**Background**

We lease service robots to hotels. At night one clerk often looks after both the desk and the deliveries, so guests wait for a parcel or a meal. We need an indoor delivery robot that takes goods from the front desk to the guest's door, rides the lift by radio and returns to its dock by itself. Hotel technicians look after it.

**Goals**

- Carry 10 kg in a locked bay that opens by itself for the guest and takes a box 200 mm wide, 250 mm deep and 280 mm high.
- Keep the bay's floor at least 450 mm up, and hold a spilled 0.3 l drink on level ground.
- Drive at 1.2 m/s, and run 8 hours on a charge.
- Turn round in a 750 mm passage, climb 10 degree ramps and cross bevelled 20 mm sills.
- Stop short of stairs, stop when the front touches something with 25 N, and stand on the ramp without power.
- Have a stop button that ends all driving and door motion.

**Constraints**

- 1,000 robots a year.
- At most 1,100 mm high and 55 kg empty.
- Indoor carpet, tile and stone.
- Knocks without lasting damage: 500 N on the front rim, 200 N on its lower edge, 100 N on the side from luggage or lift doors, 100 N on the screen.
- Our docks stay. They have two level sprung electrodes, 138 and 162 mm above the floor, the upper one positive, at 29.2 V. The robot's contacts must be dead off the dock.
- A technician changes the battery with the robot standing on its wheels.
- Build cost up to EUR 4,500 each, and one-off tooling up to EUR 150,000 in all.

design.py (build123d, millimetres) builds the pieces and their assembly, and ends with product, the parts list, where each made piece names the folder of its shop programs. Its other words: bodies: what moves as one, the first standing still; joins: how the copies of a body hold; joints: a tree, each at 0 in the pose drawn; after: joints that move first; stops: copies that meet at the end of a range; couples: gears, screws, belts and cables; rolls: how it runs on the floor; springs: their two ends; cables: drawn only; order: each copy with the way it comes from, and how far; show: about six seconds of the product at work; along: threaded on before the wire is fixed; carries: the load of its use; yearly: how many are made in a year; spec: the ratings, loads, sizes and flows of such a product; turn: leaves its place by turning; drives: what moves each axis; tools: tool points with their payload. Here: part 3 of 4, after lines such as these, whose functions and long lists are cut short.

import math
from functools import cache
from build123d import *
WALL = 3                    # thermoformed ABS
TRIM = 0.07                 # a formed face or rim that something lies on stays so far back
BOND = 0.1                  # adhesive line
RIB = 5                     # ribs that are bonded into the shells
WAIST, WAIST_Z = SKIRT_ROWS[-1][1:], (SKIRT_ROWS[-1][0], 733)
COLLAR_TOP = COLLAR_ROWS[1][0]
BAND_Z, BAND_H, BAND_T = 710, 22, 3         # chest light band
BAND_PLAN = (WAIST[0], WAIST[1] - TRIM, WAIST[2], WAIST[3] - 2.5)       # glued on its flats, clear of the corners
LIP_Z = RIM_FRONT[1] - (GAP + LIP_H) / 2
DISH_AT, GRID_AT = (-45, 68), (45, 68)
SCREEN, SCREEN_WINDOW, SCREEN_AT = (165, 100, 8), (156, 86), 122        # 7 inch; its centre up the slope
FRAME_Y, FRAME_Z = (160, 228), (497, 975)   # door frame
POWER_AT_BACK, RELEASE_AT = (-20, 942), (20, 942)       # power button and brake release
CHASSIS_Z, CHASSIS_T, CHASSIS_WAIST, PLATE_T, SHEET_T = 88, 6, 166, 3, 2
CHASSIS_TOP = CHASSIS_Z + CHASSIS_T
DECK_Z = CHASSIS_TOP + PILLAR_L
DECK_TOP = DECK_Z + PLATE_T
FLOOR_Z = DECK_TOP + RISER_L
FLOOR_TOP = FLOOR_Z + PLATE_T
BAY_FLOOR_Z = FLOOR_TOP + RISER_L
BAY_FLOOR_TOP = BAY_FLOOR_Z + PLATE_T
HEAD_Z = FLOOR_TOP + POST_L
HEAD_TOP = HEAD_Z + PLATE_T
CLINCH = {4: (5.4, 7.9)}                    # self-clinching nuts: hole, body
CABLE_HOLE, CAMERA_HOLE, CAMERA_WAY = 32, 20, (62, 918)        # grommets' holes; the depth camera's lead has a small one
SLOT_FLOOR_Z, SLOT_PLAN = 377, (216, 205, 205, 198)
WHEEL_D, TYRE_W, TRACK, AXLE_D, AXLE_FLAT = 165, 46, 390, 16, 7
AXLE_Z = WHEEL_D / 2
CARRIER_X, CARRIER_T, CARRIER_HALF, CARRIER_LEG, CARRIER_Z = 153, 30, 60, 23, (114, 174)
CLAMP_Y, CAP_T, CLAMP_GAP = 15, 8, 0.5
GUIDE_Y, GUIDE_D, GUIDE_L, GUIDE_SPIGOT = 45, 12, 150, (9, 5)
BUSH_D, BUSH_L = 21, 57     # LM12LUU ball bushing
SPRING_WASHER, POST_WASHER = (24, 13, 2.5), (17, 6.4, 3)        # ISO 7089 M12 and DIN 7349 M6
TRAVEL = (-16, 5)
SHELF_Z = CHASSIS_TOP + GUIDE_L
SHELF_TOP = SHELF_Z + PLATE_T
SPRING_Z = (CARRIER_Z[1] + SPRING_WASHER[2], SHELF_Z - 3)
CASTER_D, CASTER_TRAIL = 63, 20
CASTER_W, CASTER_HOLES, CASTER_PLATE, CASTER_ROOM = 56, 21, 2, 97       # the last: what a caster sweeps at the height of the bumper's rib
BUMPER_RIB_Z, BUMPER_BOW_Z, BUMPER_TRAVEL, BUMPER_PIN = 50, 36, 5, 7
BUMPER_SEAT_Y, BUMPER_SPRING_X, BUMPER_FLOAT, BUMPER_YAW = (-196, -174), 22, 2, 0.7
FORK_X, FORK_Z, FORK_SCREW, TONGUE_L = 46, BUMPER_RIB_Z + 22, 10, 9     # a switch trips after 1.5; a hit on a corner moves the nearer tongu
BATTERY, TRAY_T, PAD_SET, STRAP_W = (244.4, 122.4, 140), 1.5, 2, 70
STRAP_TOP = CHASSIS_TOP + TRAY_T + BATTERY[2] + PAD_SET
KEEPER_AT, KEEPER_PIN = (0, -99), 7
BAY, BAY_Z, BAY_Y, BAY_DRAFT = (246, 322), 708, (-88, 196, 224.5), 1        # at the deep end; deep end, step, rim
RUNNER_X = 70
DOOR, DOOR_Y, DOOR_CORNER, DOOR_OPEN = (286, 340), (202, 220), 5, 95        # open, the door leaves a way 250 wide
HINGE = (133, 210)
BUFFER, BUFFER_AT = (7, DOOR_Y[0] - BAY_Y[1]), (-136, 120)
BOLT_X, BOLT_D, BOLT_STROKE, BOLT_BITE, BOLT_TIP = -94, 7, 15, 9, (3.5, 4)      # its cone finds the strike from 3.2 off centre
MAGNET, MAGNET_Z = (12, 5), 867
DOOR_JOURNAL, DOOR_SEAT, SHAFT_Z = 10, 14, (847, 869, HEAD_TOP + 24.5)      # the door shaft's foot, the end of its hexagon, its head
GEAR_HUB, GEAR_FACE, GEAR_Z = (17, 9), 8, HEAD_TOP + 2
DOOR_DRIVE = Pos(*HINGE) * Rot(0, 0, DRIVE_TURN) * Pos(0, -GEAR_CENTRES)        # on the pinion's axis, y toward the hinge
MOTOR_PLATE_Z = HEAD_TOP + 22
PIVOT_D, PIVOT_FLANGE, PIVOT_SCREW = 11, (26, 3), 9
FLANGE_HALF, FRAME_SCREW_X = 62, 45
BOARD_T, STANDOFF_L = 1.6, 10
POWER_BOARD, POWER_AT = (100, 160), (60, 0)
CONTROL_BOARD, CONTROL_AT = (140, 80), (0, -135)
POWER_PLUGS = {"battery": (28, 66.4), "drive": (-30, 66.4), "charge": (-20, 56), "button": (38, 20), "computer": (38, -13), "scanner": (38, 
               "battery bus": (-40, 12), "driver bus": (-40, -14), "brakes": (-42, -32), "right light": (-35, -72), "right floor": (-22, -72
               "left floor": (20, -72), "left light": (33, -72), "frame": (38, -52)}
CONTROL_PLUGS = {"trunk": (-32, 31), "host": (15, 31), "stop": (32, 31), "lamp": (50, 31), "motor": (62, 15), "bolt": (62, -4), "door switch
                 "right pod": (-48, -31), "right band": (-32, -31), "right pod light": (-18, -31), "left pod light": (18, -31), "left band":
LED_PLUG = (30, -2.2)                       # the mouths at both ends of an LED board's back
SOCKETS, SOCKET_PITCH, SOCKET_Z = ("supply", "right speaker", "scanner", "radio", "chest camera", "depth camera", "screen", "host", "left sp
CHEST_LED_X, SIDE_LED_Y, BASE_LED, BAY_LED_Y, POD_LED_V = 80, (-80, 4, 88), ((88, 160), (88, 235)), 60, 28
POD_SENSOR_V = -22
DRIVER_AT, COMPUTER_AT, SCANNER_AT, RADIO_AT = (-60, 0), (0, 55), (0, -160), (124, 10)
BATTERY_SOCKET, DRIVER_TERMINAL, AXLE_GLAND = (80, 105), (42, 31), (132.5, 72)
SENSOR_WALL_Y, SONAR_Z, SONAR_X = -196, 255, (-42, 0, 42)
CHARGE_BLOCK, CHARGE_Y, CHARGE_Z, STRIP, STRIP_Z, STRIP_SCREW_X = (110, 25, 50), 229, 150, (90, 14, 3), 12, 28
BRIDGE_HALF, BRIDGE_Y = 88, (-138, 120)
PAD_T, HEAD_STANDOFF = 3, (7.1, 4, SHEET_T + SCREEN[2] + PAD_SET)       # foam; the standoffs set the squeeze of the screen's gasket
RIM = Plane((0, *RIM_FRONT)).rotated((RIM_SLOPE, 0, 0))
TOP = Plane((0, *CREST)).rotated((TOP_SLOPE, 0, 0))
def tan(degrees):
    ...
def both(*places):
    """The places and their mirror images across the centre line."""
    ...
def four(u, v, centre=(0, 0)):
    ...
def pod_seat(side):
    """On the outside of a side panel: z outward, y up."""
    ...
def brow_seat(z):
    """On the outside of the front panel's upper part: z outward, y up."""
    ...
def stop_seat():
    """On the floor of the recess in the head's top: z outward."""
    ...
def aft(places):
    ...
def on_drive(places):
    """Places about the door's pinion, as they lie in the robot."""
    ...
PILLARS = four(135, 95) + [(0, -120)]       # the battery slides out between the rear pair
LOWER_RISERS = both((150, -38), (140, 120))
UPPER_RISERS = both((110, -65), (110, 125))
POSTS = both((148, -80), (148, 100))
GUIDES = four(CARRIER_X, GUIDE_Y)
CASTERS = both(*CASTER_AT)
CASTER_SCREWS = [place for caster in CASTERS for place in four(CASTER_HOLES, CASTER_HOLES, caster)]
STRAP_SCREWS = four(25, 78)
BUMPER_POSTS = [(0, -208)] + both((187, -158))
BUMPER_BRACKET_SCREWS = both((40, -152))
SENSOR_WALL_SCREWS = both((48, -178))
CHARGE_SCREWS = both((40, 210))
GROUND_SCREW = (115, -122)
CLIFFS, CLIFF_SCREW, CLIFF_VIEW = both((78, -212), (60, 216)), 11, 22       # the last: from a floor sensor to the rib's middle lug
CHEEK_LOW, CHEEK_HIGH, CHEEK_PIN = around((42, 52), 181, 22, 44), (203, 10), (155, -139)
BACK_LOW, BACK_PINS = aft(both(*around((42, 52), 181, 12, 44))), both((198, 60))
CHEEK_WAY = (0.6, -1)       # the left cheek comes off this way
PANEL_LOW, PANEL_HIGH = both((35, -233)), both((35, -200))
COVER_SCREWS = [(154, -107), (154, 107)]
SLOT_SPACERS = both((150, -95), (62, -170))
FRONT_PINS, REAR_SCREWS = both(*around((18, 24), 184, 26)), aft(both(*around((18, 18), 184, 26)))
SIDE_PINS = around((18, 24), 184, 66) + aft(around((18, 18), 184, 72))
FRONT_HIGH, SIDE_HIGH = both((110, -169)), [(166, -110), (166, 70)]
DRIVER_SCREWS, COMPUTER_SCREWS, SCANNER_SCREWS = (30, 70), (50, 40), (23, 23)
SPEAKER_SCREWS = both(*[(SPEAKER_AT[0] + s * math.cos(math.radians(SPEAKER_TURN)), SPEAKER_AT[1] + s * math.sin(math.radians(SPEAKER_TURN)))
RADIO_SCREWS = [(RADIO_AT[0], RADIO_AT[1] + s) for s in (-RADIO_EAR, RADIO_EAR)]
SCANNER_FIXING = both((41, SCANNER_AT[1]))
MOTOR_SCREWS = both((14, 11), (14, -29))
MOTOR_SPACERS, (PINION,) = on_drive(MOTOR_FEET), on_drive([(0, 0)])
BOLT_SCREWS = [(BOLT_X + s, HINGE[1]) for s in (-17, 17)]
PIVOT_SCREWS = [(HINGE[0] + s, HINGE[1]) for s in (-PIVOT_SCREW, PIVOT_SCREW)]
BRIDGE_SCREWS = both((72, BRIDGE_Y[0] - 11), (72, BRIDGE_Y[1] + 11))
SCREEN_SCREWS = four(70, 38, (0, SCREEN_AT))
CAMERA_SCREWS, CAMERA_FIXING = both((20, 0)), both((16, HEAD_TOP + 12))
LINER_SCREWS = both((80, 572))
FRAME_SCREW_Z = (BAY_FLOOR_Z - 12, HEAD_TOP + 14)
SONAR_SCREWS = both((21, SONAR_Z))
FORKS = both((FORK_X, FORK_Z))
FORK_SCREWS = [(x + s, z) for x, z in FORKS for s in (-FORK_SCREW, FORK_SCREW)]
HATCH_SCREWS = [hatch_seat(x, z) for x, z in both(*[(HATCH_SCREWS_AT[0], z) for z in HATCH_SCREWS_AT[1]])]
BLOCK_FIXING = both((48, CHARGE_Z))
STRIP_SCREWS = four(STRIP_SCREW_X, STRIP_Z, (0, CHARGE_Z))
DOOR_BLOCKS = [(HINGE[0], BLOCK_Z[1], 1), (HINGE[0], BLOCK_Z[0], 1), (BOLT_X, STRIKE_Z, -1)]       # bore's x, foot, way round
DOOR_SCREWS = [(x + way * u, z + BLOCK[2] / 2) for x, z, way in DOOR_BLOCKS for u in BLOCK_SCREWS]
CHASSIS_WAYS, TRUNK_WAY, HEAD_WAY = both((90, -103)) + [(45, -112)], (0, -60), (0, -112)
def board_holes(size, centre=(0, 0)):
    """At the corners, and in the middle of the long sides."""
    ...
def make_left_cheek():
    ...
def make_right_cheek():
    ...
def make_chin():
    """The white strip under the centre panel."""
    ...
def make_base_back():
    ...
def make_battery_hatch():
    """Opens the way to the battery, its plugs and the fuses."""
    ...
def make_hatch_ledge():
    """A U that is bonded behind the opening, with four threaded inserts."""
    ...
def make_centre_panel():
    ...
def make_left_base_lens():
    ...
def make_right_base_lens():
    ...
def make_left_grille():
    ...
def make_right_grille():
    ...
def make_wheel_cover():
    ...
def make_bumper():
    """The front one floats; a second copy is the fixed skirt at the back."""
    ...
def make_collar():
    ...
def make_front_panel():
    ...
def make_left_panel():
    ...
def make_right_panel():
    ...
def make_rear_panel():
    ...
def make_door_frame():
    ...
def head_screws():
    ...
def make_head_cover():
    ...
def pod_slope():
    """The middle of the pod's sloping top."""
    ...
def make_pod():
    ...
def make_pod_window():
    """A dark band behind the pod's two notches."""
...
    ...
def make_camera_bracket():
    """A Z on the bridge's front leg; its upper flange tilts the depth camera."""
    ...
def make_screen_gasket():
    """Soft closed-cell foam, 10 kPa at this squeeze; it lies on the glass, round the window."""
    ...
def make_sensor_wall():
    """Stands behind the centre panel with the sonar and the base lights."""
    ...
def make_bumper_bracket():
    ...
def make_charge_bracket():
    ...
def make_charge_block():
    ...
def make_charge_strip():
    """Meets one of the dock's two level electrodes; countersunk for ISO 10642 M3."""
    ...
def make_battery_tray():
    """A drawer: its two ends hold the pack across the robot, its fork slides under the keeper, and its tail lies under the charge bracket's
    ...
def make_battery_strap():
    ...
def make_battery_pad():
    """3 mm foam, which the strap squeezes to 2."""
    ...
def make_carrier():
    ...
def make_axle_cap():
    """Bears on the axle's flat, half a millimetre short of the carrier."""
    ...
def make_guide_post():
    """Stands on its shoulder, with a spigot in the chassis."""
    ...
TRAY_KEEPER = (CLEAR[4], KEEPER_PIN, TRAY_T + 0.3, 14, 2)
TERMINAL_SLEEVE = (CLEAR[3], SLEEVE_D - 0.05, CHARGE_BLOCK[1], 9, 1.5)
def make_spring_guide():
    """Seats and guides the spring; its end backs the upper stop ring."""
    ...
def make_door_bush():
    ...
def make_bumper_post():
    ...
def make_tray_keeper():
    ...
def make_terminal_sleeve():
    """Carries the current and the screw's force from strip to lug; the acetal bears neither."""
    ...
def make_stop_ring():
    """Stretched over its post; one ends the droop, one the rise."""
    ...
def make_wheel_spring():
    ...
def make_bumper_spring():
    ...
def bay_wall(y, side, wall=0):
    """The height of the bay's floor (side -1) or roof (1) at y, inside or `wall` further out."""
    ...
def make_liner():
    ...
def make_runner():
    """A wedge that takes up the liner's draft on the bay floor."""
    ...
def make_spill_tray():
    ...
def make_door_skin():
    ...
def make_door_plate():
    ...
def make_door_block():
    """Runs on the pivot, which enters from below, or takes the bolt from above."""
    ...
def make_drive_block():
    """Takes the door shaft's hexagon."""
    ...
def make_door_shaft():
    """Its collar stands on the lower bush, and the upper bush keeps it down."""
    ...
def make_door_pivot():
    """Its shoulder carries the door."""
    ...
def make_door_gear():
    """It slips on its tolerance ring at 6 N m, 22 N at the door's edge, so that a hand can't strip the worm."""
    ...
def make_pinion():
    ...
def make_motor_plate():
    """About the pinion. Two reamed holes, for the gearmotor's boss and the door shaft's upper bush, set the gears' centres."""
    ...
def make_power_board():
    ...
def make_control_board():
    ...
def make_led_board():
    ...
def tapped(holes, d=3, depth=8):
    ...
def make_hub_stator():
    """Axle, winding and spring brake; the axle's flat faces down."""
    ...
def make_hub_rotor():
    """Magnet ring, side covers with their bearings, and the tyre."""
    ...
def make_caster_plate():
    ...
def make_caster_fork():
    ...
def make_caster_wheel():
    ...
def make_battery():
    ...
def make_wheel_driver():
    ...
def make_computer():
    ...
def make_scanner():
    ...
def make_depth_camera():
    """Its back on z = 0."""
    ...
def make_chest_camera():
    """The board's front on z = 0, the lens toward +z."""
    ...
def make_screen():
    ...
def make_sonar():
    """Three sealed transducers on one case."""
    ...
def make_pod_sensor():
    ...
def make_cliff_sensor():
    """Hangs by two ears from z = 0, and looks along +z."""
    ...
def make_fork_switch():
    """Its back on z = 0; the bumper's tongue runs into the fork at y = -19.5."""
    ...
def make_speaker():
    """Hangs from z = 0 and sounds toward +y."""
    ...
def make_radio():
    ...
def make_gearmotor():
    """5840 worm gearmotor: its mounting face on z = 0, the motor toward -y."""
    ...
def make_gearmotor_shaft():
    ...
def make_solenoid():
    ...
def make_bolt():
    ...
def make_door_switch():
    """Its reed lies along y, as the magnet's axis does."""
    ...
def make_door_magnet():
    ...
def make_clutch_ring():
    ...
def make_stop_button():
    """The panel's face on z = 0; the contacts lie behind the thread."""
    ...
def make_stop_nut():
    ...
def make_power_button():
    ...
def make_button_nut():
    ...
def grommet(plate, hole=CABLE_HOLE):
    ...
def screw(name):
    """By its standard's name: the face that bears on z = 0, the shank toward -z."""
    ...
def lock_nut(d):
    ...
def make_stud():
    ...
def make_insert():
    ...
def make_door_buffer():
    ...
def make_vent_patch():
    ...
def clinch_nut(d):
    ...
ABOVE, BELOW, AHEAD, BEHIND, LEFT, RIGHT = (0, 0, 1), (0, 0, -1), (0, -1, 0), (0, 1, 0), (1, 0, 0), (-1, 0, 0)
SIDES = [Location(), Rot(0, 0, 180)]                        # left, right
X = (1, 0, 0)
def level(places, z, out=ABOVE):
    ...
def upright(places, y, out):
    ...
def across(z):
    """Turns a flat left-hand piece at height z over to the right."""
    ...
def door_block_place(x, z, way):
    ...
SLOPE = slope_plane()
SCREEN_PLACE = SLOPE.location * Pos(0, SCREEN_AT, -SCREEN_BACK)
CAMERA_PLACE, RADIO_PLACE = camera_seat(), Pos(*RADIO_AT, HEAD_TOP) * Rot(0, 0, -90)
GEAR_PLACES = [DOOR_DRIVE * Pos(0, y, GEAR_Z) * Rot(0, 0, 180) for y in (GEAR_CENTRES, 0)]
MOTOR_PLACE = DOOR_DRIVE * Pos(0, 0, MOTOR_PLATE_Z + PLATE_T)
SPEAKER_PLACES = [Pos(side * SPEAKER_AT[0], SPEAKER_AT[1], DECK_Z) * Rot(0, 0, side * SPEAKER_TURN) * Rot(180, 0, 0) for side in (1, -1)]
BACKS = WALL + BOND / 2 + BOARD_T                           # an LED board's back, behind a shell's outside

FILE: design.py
LED_PLACES = {
    "base": [at((x, SENSOR_WALL_Y + SHEET_T + BOARD_T, z), AHEAD, ABOVE) for x, z in both(*BASE_LED)],
    "bay": [at((0, BAY_LED_Y, bay_wall(BAY_LED_Y, 1, BACKS)), (0, tan(BAY_DRAFT), -1), X)],
    "front": upright(both((CHEST_LED_X, BAND_Z)), BACKS - WAIST[1], AHEAD),
    **{name: [at((side * (WAIST[0] - BACKS), y, BAND_Z), (side, 0, 0), BEHIND) for y in SIDE_LED_Y] + [pod_seat(side) * Pos(0, POD_LED_V, -BACKS)] for name, side in (("left", 1), ("right", -1))},
}
DOOR_SWITCH_Y = DOOR_Y[0] + SHEET_T
CLAMP_FOOT = AXLE_Z - AXLE_FLAT - CAP_T
STRIP_FACE = CHARGE_Y + CHARGE_BLOCK[1] + STRIP[2]
STRIP_PLACES = upright([(0, CHARGE_Z + s * STRIP_Z) for s in (1, -1)], STRIP_FACE - STRIP[2], BEHIND)
BOARD_HOLES = {"power": level(board_holes(POWER_BOARD, POWER_AT), SHELF_Z), "control": level(board_holes(CONTROL_BOARD, CONTROL_AT), FLOOR_Z)}
RIB_SCREW, BAR_SCREW, SMALL_SCREW, SHEET_SCREW = "ISO7380 M4x10", "ISO4762 M6x16", "ISO7380 M3x8", "ISO7380 M4x8"
SCREWS = {      # what they fix: standard, places; all that go into metal have a locking patch on the thread
    "casters": ("ISO7380 M5x8", level(CASTER_SCREWS, CHASSIS_Z - CASTER_PLATE, BELOW)),
    "keeper": (RIB_SCREW, level([KEEPER_AT], CHASSIS_TOP + TRAY_KEEPER[2] + TRAY_KEEPER[4])),
    **{f"clamp {k}": ("ISO4762 M6x20", [side * place for place in level([(CARRIER_X, -CLAMP_Y), (CARRIER_X, CLAMP_Y)], CLAMP_FOOT, BELOW)]) for k, side in enumerate(SIDES, 1)},
    "guide feet": (BAR_SCREW, level(GUIDES, CHASSIS_Z - POST_WASHER[2], BELOW)),
    "guide heads": (BAR_SCREW, level(GUIDES, SHELF_TOP)),
    "pillar feet": (BAR_SCREW, level(PILLARS, CHASSIS_Z, BELOW)),
    "pillar heads": (BAR_SCREW, level(PILLARS, DECK_TOP)),
    "lower riser feet": (BAR_SCREW, level(LOWER_RISERS, DECK_Z, BELOW)),
    "lower riser heads": (BAR_SCREW, level(LOWER_RISERS, FLOOR_TOP)),
    "upper riser feet": (BAR_SCREW, level(UPPER_RISERS + POSTS, FLOOR_Z, BELOW)),
    "upper riser heads": (BAR_SCREW, level(UPPER_RISERS, BAY_FLOOR_TOP)),
    "post heads": (BAR_SCREW, level(POSTS, HEAD_TOP)),
    "bumper": ("ISO4762 M4x45", level(BUMPER_POSTS, BUMPER_RIB_Z - 1, BELOW)),
    "skirt": ("ISO4762 M4x45", level(aft(BUMPER_POSTS), BUMPER_RIB_Z - 1, BELOW)),
    "bumper bracket": (SHEET_SCREW, level(BUMPER_BRACKET_SCREWS, CHASSIS_Z - SHEET_T, BELOW)),
    "sensor wall": (SHEET_SCREW, level(SENSOR_WALL_SCREWS, CHASSIS_TOP + SHEET_T)),
    "charge port": (RIB_SCREW, level(CHARGE_SCREWS, CHASSIS_TOP + TRAY_T + SHEET_T)),
    "hatch": (SHEET_SCREW, HATCH_SCREWS),
    "ground": ("ISO4762 M4x6", level([GROUND_SCREW], CHASSIS_TOP)),
    "fork": (SMALL_SCREW, upright(FORK_SCREWS, BUMPER_SEAT_Y[1] + SHEET_T, BEHIND)),
    "sonar": (SMALL_SCREW, upright(SONAR_SCREWS, SENSOR_WALL_Y + SHEET_T, BEHIND)),
    "cliffs": ("ISO7380 M3x6", level(cliff_screws(), CHASSIS_Z - 2, BELOW)),       # they end inside the chassis, under the battery tray
    "strips": ("ISO10642 M3x35", upright(STRIP_SCREWS, STRIP_FACE, BEHIND)),
    "charge block": ("ISO7380 M4x10", upright(BLOCK_FIXING, CHARGE_Y - SHEET_T, AHEAD)),
    "driver": (SHEET_SCREW, level(four(*DRIVER_SCREWS, DRIVER_AT), SHELF_TOP + 3)),
    **{name: ("ISO7380 M3x6", [place * Pos(0, 0, STANDOFF_L + BOARD_T) for place in places]) for name, places in BOARD_HOLES.items()},
    "scanner": (SMALL_SCREW, level(four(*SCANNER_SCREWS, SCANNER_AT), DECK_Z - PLATE_T, BELOW)),
    "scanner plate": (RIB_SCREW, level(SCANNER_FIXING, DECK_Z - PLATE_T, BELOW)),
    "speakers": (SMALL_SCREW, level(SPEAKER_SCREWS, DECK_TOP)),
    "shell feet": (RIB_SCREW, level(both(*CHEEK_LOW, *COVER_SCREWS) + BACK_LOW + PANEL_LOW, CHASSIS_Z - RIB, BELOW)),
    "shell heads": (RIB_SCREW, level(both(CHEEK_HIGH), DECK_TOP + RIB)),
    "shell pins": ("ISO4762 M4x6", level(both(CHEEK_PIN) + BACK_PINS + PANEL_HIGH, DECK_TOP)),
    "slot": ("ISO7380 M4x40", level(SLOT_SPACERS, SLOT_FLOOR_Z + SHEET_T)),
    "computer": (SHEET_SCREW, level(four(*COMPUTER_SCREWS, COMPUTER_AT), FLOOR_Z, BELOW)),
    "collar": ("ISO4762 M4x8", level(FRONT_PINS + both(*SIDE_PINS), COLLAR_TOP)),
    "rear panel": ("ISO7380 M4x14", level(REAR_SCREWS, COLLAR_TOP + RIB)),
    "liner": (SHEET_SCREW, upright(LINER_SCREWS, BAY_Y[0], BEHIND)),
    "door": ("ISO7380 M4x10", upright(DOOR_SCREWS, DOOR_Y[0], AHEAD)),
    "pivot": ("ISO7380 M3x6", level(PIVOT_SCREWS, BAY_FLOOR_Z - PIVOT_FLANGE[1], BELOW)),
    "pinion": ("ISO4026 M4x5", [GEAR_PLACES[1] * at((GEAR_HUB[0] / 2, 0, GEAR_HUB[1] / 2), X)]),
    "gearmotor": (SHEET_SCREW, level(on_drive(MOTOR_SCREWS), MOTOR_PLATE_Z, BELOW)),
    "motor plate": ("ISO7380 M4x30", level(MOTOR_SPACERS, MOTOR_PLATE_Z + PLATE_T)),
    "solenoid and radio": ("ISO7380 M3x6", level(BOLT_SCREWS + RADIO_SCREWS, HEAD_TOP + 2)),
    "screen": ("ISO7380 M3x6", [SCREEN_PLACE * at((x, y - SCREEN_AT, -SHEET_T), BELOW) for x, y in SCREEN_SCREWS]),
    "camera": ("ISO7380 M3x6", [CAMERA_PLACE * place for place in level(CAMERA_SCREWS, -SHEET_T, BELOW)]),
    "camera bracket": (SHEET_SCREW, upright(CAMERA_FIXING, BRIDGE_Y[0] - 1.5 * SHEET_T, AHEAD)),
    "bridge": (SHEET_SCREW, level(BRIDGE_SCREWS, HEAD_TOP + SHEET_T)),
    **{name: (SHEET_SCREW, upright(both((FRAME_SCREW_X, z)), FRAME_Y[1], BEHIND)) for name, z in zip(("frame foot", "frame head"), FRAME_SCREW_Z)},
    "torso panels": (RIB_SCREW, level(FRONT_HIGH + both(*SIDE_HIGH), HEAD_TOP + RIB)),
    "head": ("ISO10642 M4x8", head_screws()[:2]),
    "brow": ("ISO10642 M4x8", head_screws()[2:]),
}
NUTS = {        # the screws that go into M4 clinch nuts: the plate that has them, and the grip from the head to its far face
    "driver": ("Shelf-1", 3 + PLATE_T),
    "shell heads": ("Deck-1", RIB + PLATE_T), "shell pins": ("Deck-1", PLATE_T), "scanner plate": ("Deck-1", 2 * PLATE_T), "slot": ("Deck-1", SLOT_FLOOR_Z + SHEET_T - DECK_Z),
    "collar": ("Torso floor-1", COLLAR_TOP - FLOOR_Z), "rear panel": ("Torso floor-1", COLLAR_TOP + RIB - FLOOR_Z),
    "liner": ("Bay floor-1", WALL + PLATE_T), "frame foot": ("Bay floor-1", WALL + PLATE_T),
    "frame head": ("Head plate-1", WALL + PLATE_T), "motor plate": ("Head plate-1", MOTOR_PLATE_Z + PLATE_T - HEAD_Z),
    "bridge": ("Head plate-1", SHEET_T + PLATE_T), "torso panels": ("Head plate-1", RIB + PLATE_T),
    "head": ("Head bridge-1", WALL + SHEET_T), "camera bracket": ("Head bridge-1", 2 * SHEET_T),
}

SCREW_KINDS = {"ISO4762": "Cap screw", "ISO7380": "Button screw", "ISO10642": "Countersunk screw", "ISO4026": "Set screw"}


def screw_name(standard):
    kind, size = standard.split()
    return f"{SCREW_KINDS[kind]} {size}"


def copies(places, part):
    return [place * part for place in places]


def screws(standard):
    return copies([place for kind, places in SCREWS.values() if kind == standard for place in places], screw(standard))


if __name__ == "__main__":
    assembly = Compound(children=[
        make_chassis(),  # Chassis-1
        *copies(level(PILLARS, CHASSIS_TOP), make_pillar()),  # Pillar
        make_deck(),  # Deck-1
        *copies(level(LOWER_RISERS, DECK_TOP) + level(UPPER_RISERS, FLOOR_TOP), make_riser()),  # Riser
        make_torso_floor(),  # Torso floor-1
        *copies(level(POSTS, FLOOR_TOP), make_post()),  # Post
        make_bay_floor(),  # Bay floor-1
        make_head_plate(),  # Head plate-1
        make_head_bridge(),  # Head bridge-1
        *copies(level(CHASSIS_WAYS, CHASSIS_Z), grommet(CHASSIS_T)),  # Chassis grommet
        *copies(level([TRUNK_WAY], DECK_Z) + level([TRUNK_WAY], FLOOR_Z) + level([HEAD_WAY], HEAD_Z), grommet(PLATE_T)),  # Grommet
        at((CAMERA_WAY[0], BRIDGE_Y[0] + SHEET_T / 2, CAMERA_WAY[1]), AHEAD) * grommet(SHEET_T, CAMERA_HOLE),  # Camera grommet-1
        *copies([side * Pos(TRACK / 2, 0, AXLE_Z) for side in SIDES], make_hub_stator()),  # Hub stator
        *copies([side * Pos(TRACK / 2, 0, AXLE_Z) for side in SIDES], make_hub_rotor()),  # Hub wheel
        *copies([side * Pos(CARRIER_X, 0, AXLE_Z) for side in SIDES], make_carrier()),  # Carrier
        *copies([side * Pos(CARRIER_X, 0, CLAMP_FOOT) for side in SIDES], make_axle_cap()),  # Axle cap
        *copies(level(GUIDES, CARRIER_Z[1], BELOW), tube(BUSH_D, GUIDE_D + 0.04, BUSH_L)),  # Guide bush
        *copies(level(GUIDES, CARRIER_Z[1]), tube(*SPRING_WASHER)),  # Spring washer
        *copies(level(GUIDES, CHASSIS_TOP), make_guide_post()),  # Guide post
        *copies(level(GUIDES, CHASSIS_Z - POST_WASHER[2]), tube(*POST_WASHER)),  # Post washer
        *copies(level(GUIDES, CHASSIS_TOP) + level(GUIDES, SPRING_Z[0] + TRAVEL[1]), make_stop_ring()),  # Stop ring
        *copies(level(GUIDES, SPRING_Z[0]), make_wheel_spring()),  # Wheel spring
        *copies(level(GUIDES, SHELF_Z, BELOW), make_spring_guide()),  # Spring guide
        make_shelf(),  # Shelf-1
        *copies(level(CASTERS, 0), make_caster_plate()),  # Caster plate
        *copies(level(CASTERS, 0), make_caster_fork()),  # Caster fork
        *copies(level([(x, y + CASTER_TRAIL) for x, y in CASTERS], CASTER_D / 2), make_caster_wheel()),  # Caster wheel
        make_battery_tray(),  # Battery tray-1
        Pos(0, 0, CHASSIS_TOP + TRAY_T) * make_battery(),  # Battery-1
        Pos(0, 0, STRAP_TOP - PAD_SET) * make_battery_pad(),  # Battery pad-1
        make_battery_strap(),  # Battery strap-1
        *copies(level(STRAP_SCREWS, CHASSIS_TOP), make_stud()),  # Stud
        *copies(level(STRAP_SCREWS, CHASSIS_TOP + TRAY_T + SHEET_T), lock_nut(5)),  # Strap nut
        at((*KEEPER_AT, CHASSIS_TOP + TRAY_KEEPER[2]), BELOW) * make_tray_keeper(),  # Tray keeper-1
        *copies(SIDES, make_bumper()),  # Bumper
        make_bumper_rib(),  # Bumper rib-1
        *copies(SIDES, make_bumper_bow()),  # Bumper bow
        SIDES[1] * make_skirt_rib(),  # Skirt rib-1
        *copies(level(BUMPER_POSTS + aft(BUMPER_POSTS), BUMPER_RIB_Z + RIB + 0.4, BELOW), make_bumper_post()),  # Bumper post
        *copies(level(BUMPER_POSTS + aft(BUMPER_POSTS), BUMPER_RIB_Z - 1), tube(12, 4.3, 1)),  # Wide washer
        make_bumper_bracket(),  # Bumper bracket-1
        *copies(upright(both((BUMPER_SPRING_X, BUMPER_RIB_Z + RIB / 2)), BUMPER_SEAT_Y[0], BEHIND), make_bumper_spring()),  # Bumper spring
        *copies(upright(FORKS, BUMPER_SEAT_Y[1], AHEAD), make_fork_switch()),  # Bumper switch
        *copies(level(CLIFFS, CHASSIS_Z, BELOW), make_cliff_sensor()),  # Cliff sensor
        make_sensor_wall(),  # Sensor wall-1
        at((0, SENSOR_WALL_Y, SONAR_Z), AHEAD, X) * make_sonar(),  # Sonar-1
        make_charge_bracket(),  # Charge bracket-1
        Pos(0, CHARGE_Y, CHARGE_Z) * make_charge_block(),  # Charge block-1
        *copies(STRIP_PLACES, make_charge_strip()),  # Charge strip
        *copies(upright(STRIP_SCREWS, CHARGE_Y, BEHIND), make_terminal_sleeve()),  # Terminal sleeve
        *copies(upright(STRIP_SCREWS, CHARGE_Y - TERMINAL_SLEEVE[4], AHEAD), lock_nut(3)),  # Terminal nut
        Pos(*DRIVER_AT, SHELF_TOP) * make_wheel_driver(),  # Wheel driver-1
        *copies(BOARD_HOLES["power"] + BOARD_HOLES["control"], tube(4.2, 3, STANDOFF_L)),  # Standoff
        Pos(*POWER_AT, SHELF_Z + STANDOFF_L) * make_power_board(),  # Power board-1
        Pos(*CONTROL_AT, FLOOR_Z + STANDOFF_L) * make_control_board(),  # Control board-1
        *copies([place for places in LED_PLACES.values() for place in places], make_led_board()),  # LED board
        Pos(*COMPUTER_AT, FLOOR_TOP) * make_computer(),  # Computer-1
        Pos(*SCANNER_AT, DECK_Z) * make_scanner(),  # Scanner-1
        make_scanner_plate(),  # Scanner plate-1
        *copies(SPEAKER_PLACES, make_speaker()),  # Speaker
        RADIO_PLACE * make_radio(),  # Radio-1
        SCREEN_PLACE * make_screen(),  # Screen-1
        SCREEN_PLACE * Pos(0, 0, SCREEN[2]) * make_screen_gasket(),  # Screen gasket-1
        *copies([place * Pos(0, 0, -WALL - HEAD_STANDOFF[2]) for place in SCREWS["brow"][1]], tube(*HEAD_STANDOFF)),  # Head standoff
        make_camera_bracket(),  # Camera bracket-1
        CAMERA_PLACE * make_depth_camera(),  # Depth camera-1
        at((0, WALL + BOND / 2 - WAIST[1], BAND_Z), AHEAD, X) * make_chest_camera(),  # Chest camera-1
        *copies(level(SLOT_SPACERS, DECK_TOP), make_slot_spacer()),  # Slot spacer
        make_slot_surround(),  # Slot surround-1
        make_liner(),  # Liner-1
        *copies(level(both((RUNNER_X, 0)), 0), make_runner()),  # Runner
        at((0, 54, bay_wall(54, -1)), (0, tan(BAY_DRAFT), 1), X) * Pos(0, 0, 14 + TRIM) * Rot(0, 180, 0) * make_spill_tray(),  # Spill tray-1
        make_door_skin(),  # Door skin-1
        make_door_plate(),  # Door plate-1
        *copies(upright([(BUFFER_AT[0], BAY_Z + s * BUFFER_AT[1]) for s in (1, -1)], BAY_Y[1], AHEAD), make_door_buffer()),  # Door buffer
        door_block_place(*DOOR_BLOCKS[0]) * make_drive_block(),  # Drive block-1
        *copies([door_block_place(*block) for block in DOOR_BLOCKS[1:]], make_door_block()),  # Door block
        at((0, DOOR_Y[0] + SHEET_T, MAGNET_Z), BEHIND) * make_door_magnet(),  # Door magnet-1
        Pos(0, DOOR_SWITCH_Y, HEAD_TOP) * make_door_switch(),  # Door switch-1
        Pos(*HINGE, BAY_FLOOR_Z) * make_door_pivot(),  # Door pivot-1
        Pos(*HINGE, SHAFT_Z[0]) * Rot(0, 0, 180) * make_door_shaft(),  # Door shaft-1
        *copies([at((*HINGE, HEAD_TOP), BELOW), at((*HINGE, MOTOR_PLATE_Z), ABOVE)], make_door_bush()),  # Door bush
        GEAR_PLACES[0] * Pos(0, 0, GEAR_HUB[1]) * make_clutch_ring(),  # Clutch ring-1
        GEAR_PLACES[0] * make_door_gear(),  # Door gear-1
        GEAR_PLACES[1] * make_pinion(),  # Pinion-1
        *copies(level(MOTOR_SPACERS, HEAD_TOP), make_motor_spacer()),  # Motor spacer
        DOOR_DRIVE * make_motor_plate(),  # Motor plate-1
        MOTOR_PLACE * make_gearmotor(),  # Door motor-1
        MOTOR_PLACE * make_gearmotor_shaft(),  # Door motor shaft-1
        Pos(BOLT_X, HINGE[1], HEAD_TOP) * make_solenoid(),  # Solenoid-1
        Pos(BOLT_X, HINGE[1], HEAD_TOP) * make_bolt(),  # Bolt-1
        make_left_cheek(),  # Left cheek-1
        make_right_cheek(),  # Right cheek-1
        make_left_cheek_rib(),  # Left cheek rib-1
        make_right_cheek_rib(),  # Right cheek rib-1
        *copies([Location(), across(DECK_TOP + RIB / 2)], make_cheek_top_rib()),  # Cheek top rib
        make_left_base_lens(),  # Left base lens-1
        make_right_base_lens(),  # Right base lens-1
        make_left_grille(),  # Left grille-1
        make_right_grille(),  # Right grille-1
        make_centre_panel(),  # Centre panel-1
        make_chin(),  # Chin-1
        make_panel_foot_rib(),  # Panel foot rib-1
        make_panel_top_rib(),  # Panel top rib-1
        make_base_back(),  # Base back-1
        make_back_foot_rib(),  # Back foot rib-1
        make_back_top_rib(),  # Back top rib-1
        make_hatch_ledge(),  # Hatch ledge-1
        *copies([place * Pos(0, 0, -WALL - 0.3) for place in HATCH_SCREWS], make_insert()),  # Insert
        make_battery_hatch(),  # Battery hatch-1
        *copies(SIDES, make_wheel_cover()),  # Wheel cover
        *copies(SIDES, make_cover_rib()),  # Cover rib
        *copies(SIDES, make_cover_top_rib()),  # Cover top rib
        make_collar(),  # Collar-1
        make_front_panel(),  # Front panel-1
        make_front_foot_rib(),  # Front foot rib-1
        make_front_top_rib(),  # Front top rib-1
        make_left_panel(),  # Left panel-1
        make_right_panel(),  # Right panel-1
        make_left_foot_rib(),  # Left foot rib-1
        make_right_foot_rib(),  # Right foot rib-1
        *copies([Location(), across(HEAD_TOP + RIB / 2)], make_side_top_rib()),  # Side top rib
        make_rear_panel(),  # Rear panel-1
        make_rear_rib(),  # Rear rib-1
        stop_seat() * make_stop_button(),  # Stop button-1
        stop_seat() * make_stop_nut(),  # Stop nut-1
        make_door_frame(),  # Door frame-1
        upright([POWER_AT_BACK], FRAME_Y[1], BEHIND)[0] * make_power_button(),  # Power button-1
        upright([RELEASE_AT], FRAME_Y[1], BEHIND)[0] * make_power_button(),  # Release button-1
        *copies(upright([POWER_AT_BACK, RELEASE_AT], FRAME_Y[1] - WALL, AHEAD), make_button_nut()),  # Button nut
        RIM.location * make_head_cover(),  # Head cover-1
        TOP.location * Pos(*GRID_AT, -WALL) * Rot(180, 0, 0) * make_vent_patch(),  # Vent patch-1
        *copies([Pos(0, 0, BAND_Z) * Rot(0, turn, 0) for turn in (0, 180)], make_front_lens()),  # Front lens
        *copies([Pos(0, 0, BAND_Z) * Rot(0, turn, 0) for turn in (0, 180)], make_side_lens()),  # Side lens
        at((0, -BAND_PLAN[1] - BOND, BAND_Z), AHEAD, X) * make_oval_window(),  # Oval window-1
        brow_seat(LIP_Z) * Pos(0, 0, BOND + TRIM) * make_camera_lip(),  # Camera lip-1
        *copies([pod_seat(side) * Pos(0, 0, BOND) for side in (1, -1)], make_pod()),  # Pod
        *copies([pod_seat(side) * Pos(0, 0, BOND) for side in (1, -1)], make_pod_window()),  # Pod window
        *copies([pod_seat(side) * Pos(0, 0, BOND) * pod_slope().location for side in (1, -1)], make_pod_lens()),  # Pod lens
        *copies([pod_seat(side) * Pos(0, POD_SENSOR_V, BOND) for side in (1, -1)], make_pod_sensor()),  # Pod sensor
        *copies([place * at((0, 0, -grip), BELOW) for group, (_, grip) in NUTS.items() for place in SCREWS[group][1]], clinch_nut(4)),  # Clinch nut M4
        *screws("ISO4026 M4x5"),  # Set screw M4x5
        *screws("ISO4762 M4x6"),  # Cap screw M4x6
        *screws("ISO4762 M4x8"),  # Cap screw M4x8
        *screws("ISO4762 M4x45"),  # Cap screw M4x45
        *screws("ISO4762 M6x16"),  # Cap screw M6x16
        *screws("ISO4762 M6x20"),  # Cap screw M6x20
        *screws("ISO7380 M3x6"),  # Button screw M3x6
        *screws("ISO7380 M3x8"),  # Button screw M3x8
        *screws("ISO7380 M4x8"),  # Button screw M4x8
        *screws("ISO7380 M4x10"),  # Button screw M4x10
        *screws("ISO7380 M4x14"),  # Button screw M4x14
        *screws("ISO7380 M4x30"),  # Button screw M4x30
        *screws("ISO7380 M4x40"),  # Button screw M4x40
        *screws("ISO7380 M5x8"),  # Button screw M5x8
        *screws("ISO10642 M3x35"),  # Countersunk screw M3x35
        *screws("ISO10642 M4x8"),  # Countersunk screw M4x8
    ])


# ================================================================ the product
def named(piece, *numbers):
    return [f"{piece}-{n}" for n in numbers or (1,)]


def first(piece, count):
    return named(piece, *range(1, count + 1))


def screws_of(group):
    """The names of the screws that fix one thing."""
    standard, before = SCREWS[group][0], 0
    for name, (kind, places) in SCREWS.items():
        if name == group:
            return named(screw_name(standard), *range(before + 1, before + len(places) + 1))
        before += len(places) * (kind == standard)


def leds(group):
    names = [name for name, places in LED_PLACES.items() for _ in places]
    return [f"LED board-{k}" for k, name in enumerate(names, 1) if name == group]


def nuts_of(group):
    names = [name for name in NUTS for _ in SCREWS[name][1]]
    return [f"Clinch nut M4-{k}" for k, name in enumerate(names, 1) if name == group]


def put(names, way=None, travel=60):
    return {"put": [names] if isinstance(names, str) else names, **({"from": list(way), "travel": travel} if way else {})}


def fix(group, more=8):
    standard, places = SCREWS[group]
    return put(screws_of(group), Plane(places[0]).z_dir, int(standard.rpartition("x")[2]) + more)


def clinched(plate):
    """A plate, and its nuts pressed in from the far face."""
    return [put(plate), *[put(nuts_of(group), -Plane(SCREWS[group][1][0]).z_dir, 10) for group, (name, _) in NUTS.items() if name == plate]]


def aside(name, *steps):
    return {"group": name, "steps": list(steps)}


def made(material, finish, *names):
    return {name: {"folder": name.lower().replace(" ", "_"), "material": material, "finish": finish} for name in names}


def bought(name, grams, finish="black plastic", material="ABS", **more):
    return {"bought": name, "grams": grams, "finish": finish, "material": material, **more}


HUB = "hub servo motor 165 mm, 24 V 200 W, 6 N m, with Hall sensors, 1024-line encoder and spring brake 5 N m, 24 V 7 W"
CASTER = "swivel caster 63 mm, polyurethane, 60 kg"
GEARMOTOR = "worm gear motor 5840, 12 V 8 W, 10 rpm, 2 N m, with encoder and long shaft"
SOLENOID = "solenoid bolt 12 V 6 W, 15 mm stroke, spring-thrown, with cone tip and feedback switch"
PIECES = {
    **made("ABS", "#ece9e2 plastic", "Left cheek", "Right cheek", "Chin", "Base back", "Battery hatch", "Hatch ledge", "Collar", "Front panel", "Left panel", "Right panel", "Rear panel", "Door frame", "Door skin", "Liner", "Pod"),
    **made("ABS", "#ece9e2 plastic", "Left cheek rib", "Right cheek rib", "Cheek top rib", "Back foot rib", "Back top rib", "Panel foot rib", "Panel top rib", "Cover rib", "Cover top rib",
           "Front foot rib", "Front top rib", "Left foot rib", "Right foot rib", "Side top rib", "Rear rib", "Runner"),
    **made("ABS", "#1c1c1e plastic", "Centre panel", "Head cover", "Bumper", "Bumper bow", "Skirt rib"),
    **made("ABS", "#4a4744 plastic", "Wheel cover"),
    **made("ABS", "#9a9794 plastic", "Left grille", "Right grille", "Spill tray"),
    **made("PC", "#25efc0 plastic", "Left base lens", "Right base lens"),
    **made("acrylic", "#25efc0 plastic", "Front lens", "Side lens", "Pod lens"),
    **made("PC", "#0c0c10 plastic", "Oval window", "Camera lip", "Pod window"),
    **made("mild steel S235", "black paint", "Chassis"),
    **made("steel DC01", "zinc steel", "Deck", "Shelf", "Battery tray", "Sensor wall", "Bumper bracket", "Charge bracket", "Motor plate", "Scanner plate"),
    **made("aluminium 5052-H32", "aluminium", "Torso floor", "Bay floor", "Head plate", "Head bridge", "Camera bracket", "Door plate"),
    **made("aluminium 5052-H32", "black paint", "Slot surround"),
    **made("aluminium 6061-T6", "aluminium", "Pillar", "Riser", "Carrier", "Slot spacer", "Motor spacer", "Tray keeper", "Bumper post", "Bumper rib", "Drive block"),
    **made("aluminium 6063-T6", "aluminium", "Post"),
    **made("mild steel S235", "zinc steel", "Battery strap"),
    **made("structural steel S355", "zinc steel", "Axle cap"),
    **made("hardened shaft steel", "steel", "Guide post"),
    **made("stainless steel 303", "stainless steel", "Door pivot"),
    **made("alloy steel 42CrMo4", "blackened steel", "Door shaft"),
    **made("steel C45", "blackened steel", "Door gear", "Pinion"),
    **made("acetal (POM)", "white plastic", "Spring guide", "Door block"),
    **made("acetal (POM)", "black plastic", "Charge block"),
    **made("phosphor bronze", "bronze", "Door bush"),
    **made("brass C260", "chrome", "Charge strip"),
    **made("brass C360", "brass", "Terminal sleeve"),
    **made("spring steel", "steel", "Wheel spring", "Bumper spring"),
    **made("rubber NR", "black rubber", "Stop ring"),
    **made("foam", "black rubber", "Battery pad", "Screen gasket"),
    **made("FR4", "green plastic", "Power board", "Control board"),
    **made("FR4", "white plastic", "LED board"),
    "Hub stator": bought(HUB, 1800, "steel", "steel"),
    "Hub wheel": bought(HUB, 1700, "black rubber", "rubber"),
    "Guide bush": bought("linear ball bushing LM12LUU, 12 x 21 x 57", 80, "steel", "steel"),
    "Caster plate": bought(CASTER, 130, "zinc steel", "steel"),
    "Caster fork": bought(CASTER, 130, "zinc steel", "steel"),
    "Caster wheel": bought(CASTER, 100, "grey plastic", "TPU"),
    "Battery": bought("LiFePO4 battery pack 25.6 V 20 Ah, 30 A peak, with protection board and thermistor", 5400, "#2456a8 plastic"),
    "Wheel driver": bought("two-channel hub servo driver 24 V, 15 A a channel, CAN, with stop input", 430, "black paint", "aluminium"),
    "Computer": bought("navigation computer 9-36 V 25 W with fan and audio amplifier", 750, "dark grey paint", "aluminium", threads=tapped(four(*COMPUTER_SCREWS), 4)),
    "Scanner": bought("2D laser scanner 25 m, 12 V 3 W", 190, threads=tapped(four(*SCANNER_SCREWS))),
    "Depth camera": bought("depth camera with gyroscope, USB 5 V 2 W", 35, "dark grey paint", "aluminium", threads=tapped(CAMERA_SCREWS, depth=5)),
    "Chest camera": bought("wide-angle camera module USB 5 V 1 W", 15, "#34343c plastic"),
    "Screen": bought("7 inch touchscreen 12 V 4 W", 260, "#2a2c30 plastic", threads=tapped([(x, y - SCREEN_AT) for x, y in SCREEN_SCREWS], depth=5)),
    "Sonar": bought("ultrasonic sensor, three heads, RS485, 5 V 0.3 W", 60, "#1c1c1e plastic", threads=tapped(both((SONAR_SCREWS[0][0], 0)))),
    "Pod sensor": bought("two-way infrared range sensor, RS485, 5 V 0.3 W", 20),
    "Cliff sensor": bought("infrared floor sensor 5 V 0.1 W, NPN light-on", 8),
    "Bumper switch": bought("slotted optical switch 5 V 0.1 W, NPN light-on", 6, threads=tapped(both((FORK_SCREW, 0)), depth=6)),
    "Speaker": bought("boxed speaker 4 ohm 3 W", 70, threads=tapped(both((15, 0)))),
    "Radio": bought("4G, Wi-Fi and lift radio 12 V 4 W with three antennas", 190),
    "Door motor": bought(GEARMOTOR, 330, "zinc steel", "steel", threads=tapped(MOTOR_SCREWS, 4)),
    "Door motor shaft": bought(GEARMOTOR, 30, "steel", "steel"),
    "Solenoid": bought(SOLENOID, 90, "zinc steel", "steel"),
    "Bolt": bought(SOLENOID, 18, "steel", "steel"),
    "Door switch": bought("reed switch 5 V, self-adhesive", 4),
    "Door magnet": {"bought": "MAGNET 12x5"},
    "Clutch ring": bought("tolerance ring 12 x 14 x 8, slips at 6 N m", 1, "steel", "spring steel"),
    "Stop button": bought("emergency stop button 22 mm with palm pad, latching, two break contacts, 24 V 3 A", 60, "#c0281e plastic", threads=[{"male": True, "d": 22, "pitch": 1, "from": [0, 0, 0], "to": [0, 0, -14]}]),
    "Stop nut": bought("ring nut M22x1", 4, threads=[{"male": False, "d": 22, "pitch": 1, "from": [0, 0, -WALL], "to": [0, 0, -9]}]),
    **{name: bought(f"{kind} push button 16 mm, 36 V 5 A", 14, "stainless steel", "stainless steel", threads=[{"male": True, "d": 16, "pitch": 1, "from": [0, 0, 0], "to": [0, 0, -14]}])
       for name, kind in (("Power button", "latching"), ("Release button", "momentary"))},
    "Button nut": bought("panel nut M16x1", 3, "stainless steel", "stainless steel", threads=[{"male": False, "d": 16, "pitch": 1, "from": [0, 0, 0], "to": [0, 0, 3]}]),
    "Chassis grommet": bought("grommet 32 mm for 6 mm plate", 4, "black rubber", "rubber"),
    "Grommet": bought("grommet 32 mm for 3 mm plate", 4, "black rubber", "rubber"),
    "Camera grommet": bought("grommet 20 mm for 2 mm plate", 2, "black rubber", "rubber"),
    "Standoff": {"bought": "STANDOFF M3x10"},
    "Head standoff": {"bought": "STANDOFF M4x12"},
    "Terminal nut": {"bought": "ISO10511 M3"},
    "Strap nut": {"bought": "ISO7040 M5"},
    "Stud": {"bought": "STUD M5x12"},
    "Insert": {"bought": "INSERT M4x4"},
    "Spring washer": {"bought": "ISO7089 M12"},
    "Post washer": bought("thick washer DIN 7349 M6", 5, "zinc steel", "steel"),
    "Door buffer": {"bought": "FOOT 7x6"},
    "Vent patch": bought("self-adhesive vent patch 52 mm, water-repellent polyester mesh", 1, material="PET"),
    **{f"Clinch nut M{d}": {"bought": f"CLINCH M{d}"} for d in CLINCH},
    "Wide washer": bought("washer DIN 9021 M4", 1, "zinc steel", "steel"),
    **{screw_name(standard): {"bought": standard} for standard, _ in SCREWS.values()},
}
PIECES[screw_name(SCREWS["head"][0])]["finish"] = "blackened steel"

GLUED = {       # ribs and lenses are bonded; boards, sensors, pods and foam lie on adhesive film, and peel off
    "Left cheek-1": ["Left cheek rib-1", "Cheek top rib-1", "Left base lens-1", "Left grille-1"],
    "Right cheek-1": ["Right cheek rib-1", "Cheek top rib-2", "Right base lens-1", "Right grille-1"],
    "Centre panel-1": ["Panel foot rib-1", "Panel top rib-1", "Chin-1"],
    "Base back-1": ["Back foot rib-1", "Back top rib-1", "Hatch ledge-1"],
    "Wheel cover-1": ["Cover rib-1", "Cover top rib-1"],
    "Wheel cover-2": ["Cover rib-2", "Cover top rib-2"],
    "Bumper-1": ["Bumper rib-1", "Bumper bow-1"],
    "Bumper-2": ["Skirt rib-1", "Bumper bow-2"],
    "Front panel-1": ["Front foot rib-1", "Front top rib-1", "Chest camera-1", *leds("front"), *first("Front lens", 2), "Oval window-1", "Camera lip-1"],
    **{f"{name.title()} panel-1": [f"{name.title()} foot rib-1", *[f"{piece}-{k}" for piece in ("Side top rib", "Side lens", "Pod sensor", "Pod")], *leds(name)]
       for k, name in ((1, "left"), (2, "right"))},
    **{f"Pod-{k}": [f"Pod window-{k}", f"Pod lens-{k}"] for k in (1, 2)},
    "Rear panel-1": ["Rear rib-1"],
    "Liner-1": [*first("Runner", 2), *leds("bay"), *first("Door buffer", 2)],
    "Sensor wall-1": leds("base"),
    "Door plate-1": ["Door skin-1", "Door magnet-1"],
    "Head plate-1": ["Door switch-1"],
    "Battery strap-1": ["Battery pad-1"],
    "Screen-1": ["Screen gasket-1"],
    "Head cover-1": ["Vent patch-1"],
}
PRESSED = {"Carrier-1": named("Guide bush", 1, 3), "Carrier-2": named("Guide bush", 2, 4), "Head plate-1": ["Door bush-1"], "Motor plate-1": ["Door bush-2"],
           "Shelf-1": first("Standoff", 6), "Torso floor-1": named("Standoff", *range(7, 13)), "Head bridge-1": first("Head standoff", 2),
           "Battery tray-1": first("Stud", 4), "Hatch ledge-1": first("Insert", 4), **{f"Guide post-{k}": named("Stop ring", k, k + 4) for k in range(1, 5)},
           "Clutch ring-1": ["Door shaft-1"], "Door gear-1": ["Clutch ring-1"]}
SNAPPED = {"Cover top rib-1": screws_of("guide heads")[::2], "Cover top rib-2": screws_of("guide heads")[1::2], "Panel top rib-1": screws_of("shell pins")[-2:]}
HANDS = (("left", 1), ("right", 2))


def drive_unit(k):
    return aside(f"drive {k}", put(f"Carrier-{k}"), put(PRESSED[f"Carrier-{k}"], ABOVE), put([f"Hub stator-{k}", f"Hub wheel-{k}"], BELOW, 170), put(f"Axle cap-{k}", BELOW, 90), fix(f"clamp {k}"))


def cheek(name, k, side):
    inside = (-side, 1, 0)
    return aside(f"{name} cheek", put(f"{name.title()} cheek-1"), put(GLUED[f"{name.title()} cheek-1"], inside, 300))


def side_panel(name, k, side):
    out, inside = (side, 0, 0), (-side, 0, 0)
    return aside(f"{name} panel", put(f"{name.title()} panel-1"), put([f"{name.title()} foot rib-1", f"Side top rib-{k}", *leds(name)], inside, 90), put(f"Side lens-{k}", (side, -0.3, 0), 90),
                 put([f"Pod sensor-{k}"], out), put(f"@pod {k}", out, 70))


def lowered(name, way):
    """A torso panel comes in level, and drops over the heads of the collar's screws."""
    return {"put": [name], "path": [[0, 0, 6], [300 * v for v in way]]}


ORDER = [
    put("Chassis-1"),
    put(first("Chassis grommet", 3), ABOVE, 20),
    put([f"Caster {part}-1" for part in ("plate", "fork", "wheel")], BELOW, 100),
    *[put([f"Caster {part}-{k}" for part in ("plate", "fork", "wheel")], BELOW, 100) for k in (2, 3, 4)], fix("casters", 80),
    put(first("Cliff sensor", 4), BELOW), fix("cliffs"), put("Tray keeper-1", ABOVE), fix("keeper"),
    aside("sensor wall", put("Sensor wall-1"), put(leds("base"), BEHIND), put("Sonar-1", AHEAD), fix("sonar")), put("@sensor wall", ABOVE),
    fix("sensor wall"), fix("ground"),
    put(first("Guide post", 4), ABOVE, 220), put(first("Stop ring", 4), ABOVE, 220),
    *[step for _, k in HANDS for step in (drive_unit(k), put(f"@drive {k}", ABOVE, 300))],
    put(first("Post washer", 4), BELOW), fix("guide feet"),       # only now, when the carriers have set the rear posts
    put(first("Spring washer", 4), ABOVE, 160), put(named("Stop ring", 5, 6, 7, 8), ABOVE, 160), put(first("Wheel spring", 4), ABOVE, 160), put(first("Spring guide", 4), ABOVE, 160),
    aside("shelf", *clinched("Shelf-1"), put(PRESSED["Shelf-1"], BELOW, 20), put("Wheel driver-1", ABOVE), fix("driver"), put("Power board-1", ABOVE), fix("power")), put("@shelf", ABOVE), fix("guide heads"),
    put(first("Pillar", len(PILLARS)), ABOVE, 220), fix("pillar feet"),
    aside("scanner", put("Scanner plate-1"), put("Scanner-1", ABOVE), fix("scanner")),
    aside("deck", *clinched("Deck-1"), fix("shell pins"), put("Grommet-1", ABOVE, 20), put("@scanner", BELOW, 80), fix("scanner plate"), put(first("Speaker", 2), BELOW), fix("speakers"),
          put(first("Riser", 4), ABOVE), fix("lower riser feet")), put("@deck", ABOVE, 100), fix("pillar heads"),
    aside("centre panel", put("Centre panel-1"), put(GLUED["Centre panel-1"][:2], BEHIND), put("Chin-1", AHEAD)), put("@centre panel", AHEAD, 100),
    *[step for (name, k), side in zip(HANDS, (1, -1)) for step in (cheek(name, k, side), put(f"@{name} cheek", (side * CHEEK_WAY[0], CHEEK_WAY[1], 0), 350))],
    aside("ledge", put("Hatch ledge-1"), *[put(f"Insert-{k}", Plane(place).z_dir, 10) for k, place in enumerate(HATCH_SCREWS, 1)]),
    aside("base back", put("Base back-1"), put("@ledge", AHEAD, 260), put(GLUED["Base back-1"][:2], AHEAD, 260)), put("@base back", BEHIND, 260),
    *[step for k, out, inside in ((1, LEFT, RIGHT), (2, RIGHT, LEFT))
      for step in (aside(f"cover {k}", put(f"Wheel cover-{k}"), put(GLUED[f"Wheel cover-{k}"], inside, 120)), put(f"@cover {k}", out, 130))],
    fix("shell feet"), fix("shell heads", 40),

    aside("bumper bracket", put("Bumper bracket-1"), put(first("Bumper switch", 2), AHEAD), fix("fork")),
    aside("bumper", put("Bumper-1"), put(GLUED["Bumper-1"], BEHIND, 120), put(first("Bumper spring", 2), BEHIND), put("@bumper bracket", BEHIND), put(first("Bumper post", 3), ABOVE)),
    put("@bumper", BELOW, 100), fix("bumper bracket"), put(first("Wide washer", 3), BELOW), fix("bumper"),
    aside("skirt", put("Bumper-2"), put(GLUED["Bumper-2"], AHEAD, 120), put(named("Bumper post", 4, 5, 6), ABOVE)), put("@skirt", BELOW, 100), put(named("Wide washer", 4, 5, 6), BELOW), fix("skirt"),
    put(first("Slot spacer", 4), ABOVE, 100), put("Slot surround-1", ABOVE, 100), fix("slot"),
    aside("torso floor", *clinched("Torso floor-1"), put(PRESSED["Torso floor-1"], BELOW, 20), put("Grommet-2", ABOVE, 20), put("Control board-1", ABOVE), fix("control"),
          put("Computer-1", ABOVE), fix("computer"), put("Collar-1", ABOVE, 130), fix("collar"), put(named("Riser", 5, 6, 7, 8) + first("Post", 4), ABOVE, 100), fix("upper riser feet")),
    put("@torso floor", ABOVE, 100), fix("lower riser heads"),
    aside("rear panel", put("Rear panel-1"), put("Rear rib-1", AHEAD, 90)),
    put("@rear panel", BEHIND, 120), fix("rear panel"),
    aside("bay floor", *clinched("Bay floor-1")), put("@bay floor", ABOVE, 400), fix("upper riser heads"),
    aside("liner", put("Liner-1"), put(first("Runner", 2), BELOW), put(leds("bay"), ABOVE), put(first("Door buffer", 2), BEHIND)), put("@liner", BEHIND, 380), fix("liner"), put("Spill tray-1", (0, 1, 0.02), 360),
    aside("head plate", *clinched("Head plate-1"), put("Door bush-1", ABOVE)), put("@head plate", ABOVE), fix("post heads"), put("Grommet-3", ABOVE, 20),
    aside("door", put("Door plate-1"), put(["Drive block-1", *first("Door block", 2), "Door magnet-1"], BEHIND), fix("door"), put("Door skin-1", BEHIND)),
    put("@door", BEHIND, 100), put("Door pivot-1", BELOW, 50), fix("pivot"),
    aside("clutch", put("Door shaft-1"), put("Clutch ring-1", ABOVE, 20), put("Door gear-1", ABOVE, 20)), put("@clutch", ABOVE, 90),
    aside("camera", put("Camera bracket-1"), put("Depth camera-1", Plane(CAMERA_PLACE).z_dir), fix("camera")),
    aside("bridge", *clinched("Head bridge-1"), put(PRESSED["Head bridge-1"], -SLOPE.z_dir, 15), put("Screen-1", SLOPE.z_dir), fix("screen"), put("Screen gasket-1", SLOPE.z_dir),
          put("Camera grommet-1", AHEAD, 20), put("@camera", AHEAD), fix("camera bracket")),
    put("@bridge", ABOVE, 100), fix("bridge"),
    put(first("Motor spacer", 3), ABOVE),
    aside("door drive", put("Motor plate-1"), put("Door bush-2", BELOW, 20), put(["Door motor-1", "Door motor shaft-1"], ABOVE), fix("gearmotor"), put("Pinion-1", BELOW), fix("pinion")),
    put("@door drive", ABOVE), fix("motor plate"),
    put(["Solenoid-1", "Bolt-1"], ABOVE, 100), put(["Radio-1", "Door switch-1"], ABOVE, 80), fix("solenoid and radio"),
    aside("frame", put("Door frame-1"), put(["Power button-1", "Release button-1"], BEHIND), put(first("Button nut", 2), AHEAD, 80)),
    put("@frame", BEHIND, 120), fix("frame foot"), fix("frame head"),
    aside("front panel", put("Front panel-1"), put(GLUED["Front panel-1"][:5], BEHIND, 90), put(GLUED["Front panel-1"][5:], AHEAD, 90)), lowered("@front panel", AHEAD),
    *[step for (name, k), side in zip(HANDS, (1, -1))
      for step in (aside(f"pod {k}", put(f"Pod-{k}"), put(f"Pod window-{k}", -Plane(pod_seat(side)).z_dir), put(f"Pod lens-{k}", (side, 0, 1))), side_panel(name, k, side), lowered(f"@{name} panel", (side, 0, 0)))],
    fix("torso panels"),
    aside("head", put("Head cover-1"), put("Vent patch-1", BELOW), put("Stop button-1", Plane(stop_seat()).z_dir), put("Stop nut-1", -Plane(stop_seat()).z_dir)), put("@head", ABOVE, 100), fix("head"), fix("brow"),
    # The battery goes in as it is changed: through the hatch, with the robot on its wheels
    aside("strap", put("Battery strap-1"), put("Battery pad-1", BELOW, 160)),
    aside("battery", put("Battery tray-1"), put(PRESSED["Battery tray-1"], BELOW, 20), put("Battery-1", ABOVE), put("@strap", ABOVE, 160), put(first("Strap nut", 4), ABOVE, 20)), put("@battery", BEHIND, 380),
    aside("charge port", put("Charge block-1"), put(first("Terminal sleeve", 4), AHEAD, 40), put(first("Charge strip", 2), BEHIND), fix("strips"), put(first("Terminal nut", 4), AHEAD, 20),
          put("Charge bracket-1", AHEAD), fix("charge block")),
    put("@charge port", BEHIND), {"put": screws_of("charge port"), "path": [[0, 0, 110], [0, 120, 0]]},
    put("Battery hatch-1", BEHIND), *[put(name, Plane(place).z_dir, 16) for name, place in zip(screws_of("hatch"), HATCH_SCREWS)],
]

# ---------------------------------------------------------------- cables
def cable(d, colour, *corners):
    """Runs straight between its corners, and rounds each with a radius of 3.5 diameters or more."""
    corners = [Vector(corner) for corner in corners]
    ways = [(b - a).normalized() for a, b in zip(corners, corners[1:])]
    through = [(corners[0], ways[0])]
    for corner, before, after in zip(corners[1:], ways, ways[1:]):
        reach = max(3.5 * d * tan(before.get_angle(after) / 2), 4)
        through += [(corner - before * reach, before), (corner + after * reach, after)]
    through.append((corners[-1], ways[-1]))
    return {"d": d, "finish": f"{colour} rubber", "through": [["frame", list(point), list(way)] for point, way in through]}


def plug(name, z, shift=0, board="power"):
    """A lead's end on a board, and its first corner, straight above at z."""
    (x, y), (u, v), foot = (POWER_AT, POWER_PLUGS[name], SHELF_Z) if board == "power" else (CONTROL_AT, CONTROL_PLUGS[name], FLOOR_Z)
    return [(x + u + shift, y + v, foot + STANDOFF_L + BOARD_T), (x + u + shift, y + v, z)]


def control(name, z):
    return plug(name, z, board="control")


def socket(name, y):
    """A corner at y before one of the computer's sockets, and the lead's end in it."""
    x = (SOCKETS.index(name) - len(SOCKETS) // 2) * SOCKET_PITCH
    return [(x, y, FLOOR_TOP + SOCKET_Z), (x, COMPUTER_AT[1] - 51, FLOOR_TOP + SOCKET_Z)]


def terminal(side, y, z):
    x = DRIVER_AT[0] + side * DRIVER_TERMINAL[0]
    return [(x, y, z), (x, y, SHELF_TOP + DRIVER_TERMINAL[1])]


def lane(way, degrees, *heights, radius=8):
    """A lead's own place in a grommet."""
    return [(way[0] + radius * math.cos(math.radians(degrees)), way[1] + radius * math.sin(math.radians(degrees)), z) for z in heights]


def port(place, point, way, length):
    """A corner that lies `length` out from a placed part's socket, and the lead's end in it."""
    return [(place * Pos(Vector(point) + Vector(way) * length)).position, (place * Pos(*point)).position]


def mouth(place, toward, length=0):
    """The same for the end of an LED board that lies toward a direction."""
    end = math.copysign(1, Plane(place).x_dir.dot(Vector(toward)))
    return port(place, (end * LED_PLUG[0], 0, LED_PLUG[1]), (end, 0, 0), length)


def jumper(a, b):
    way = b.position - a.position
    return cable(2.5, "black", mouth(a, way)[1], mouth(b, -way)[1])


def hub_lead(name, side, way):
    """Hangs in a loop under the chassis, which gives the wheel its travel."""
    x, z = AXLE_GLAND
    loop = [[f"{name} carrier", [side * x, 0, z], list(BELOW)], [f"{name} carrier", [side * (x - 5), -45, 34], [-side * 0.35, -0.94, 0]]]
    lead = cable(7, "black", (side * x, 0, 45), (*way, 45), (*way, 322), *terminal(-1, 20 + side * 20, 322))
    return {**lead, "through": loop + lead["through"][1:]}
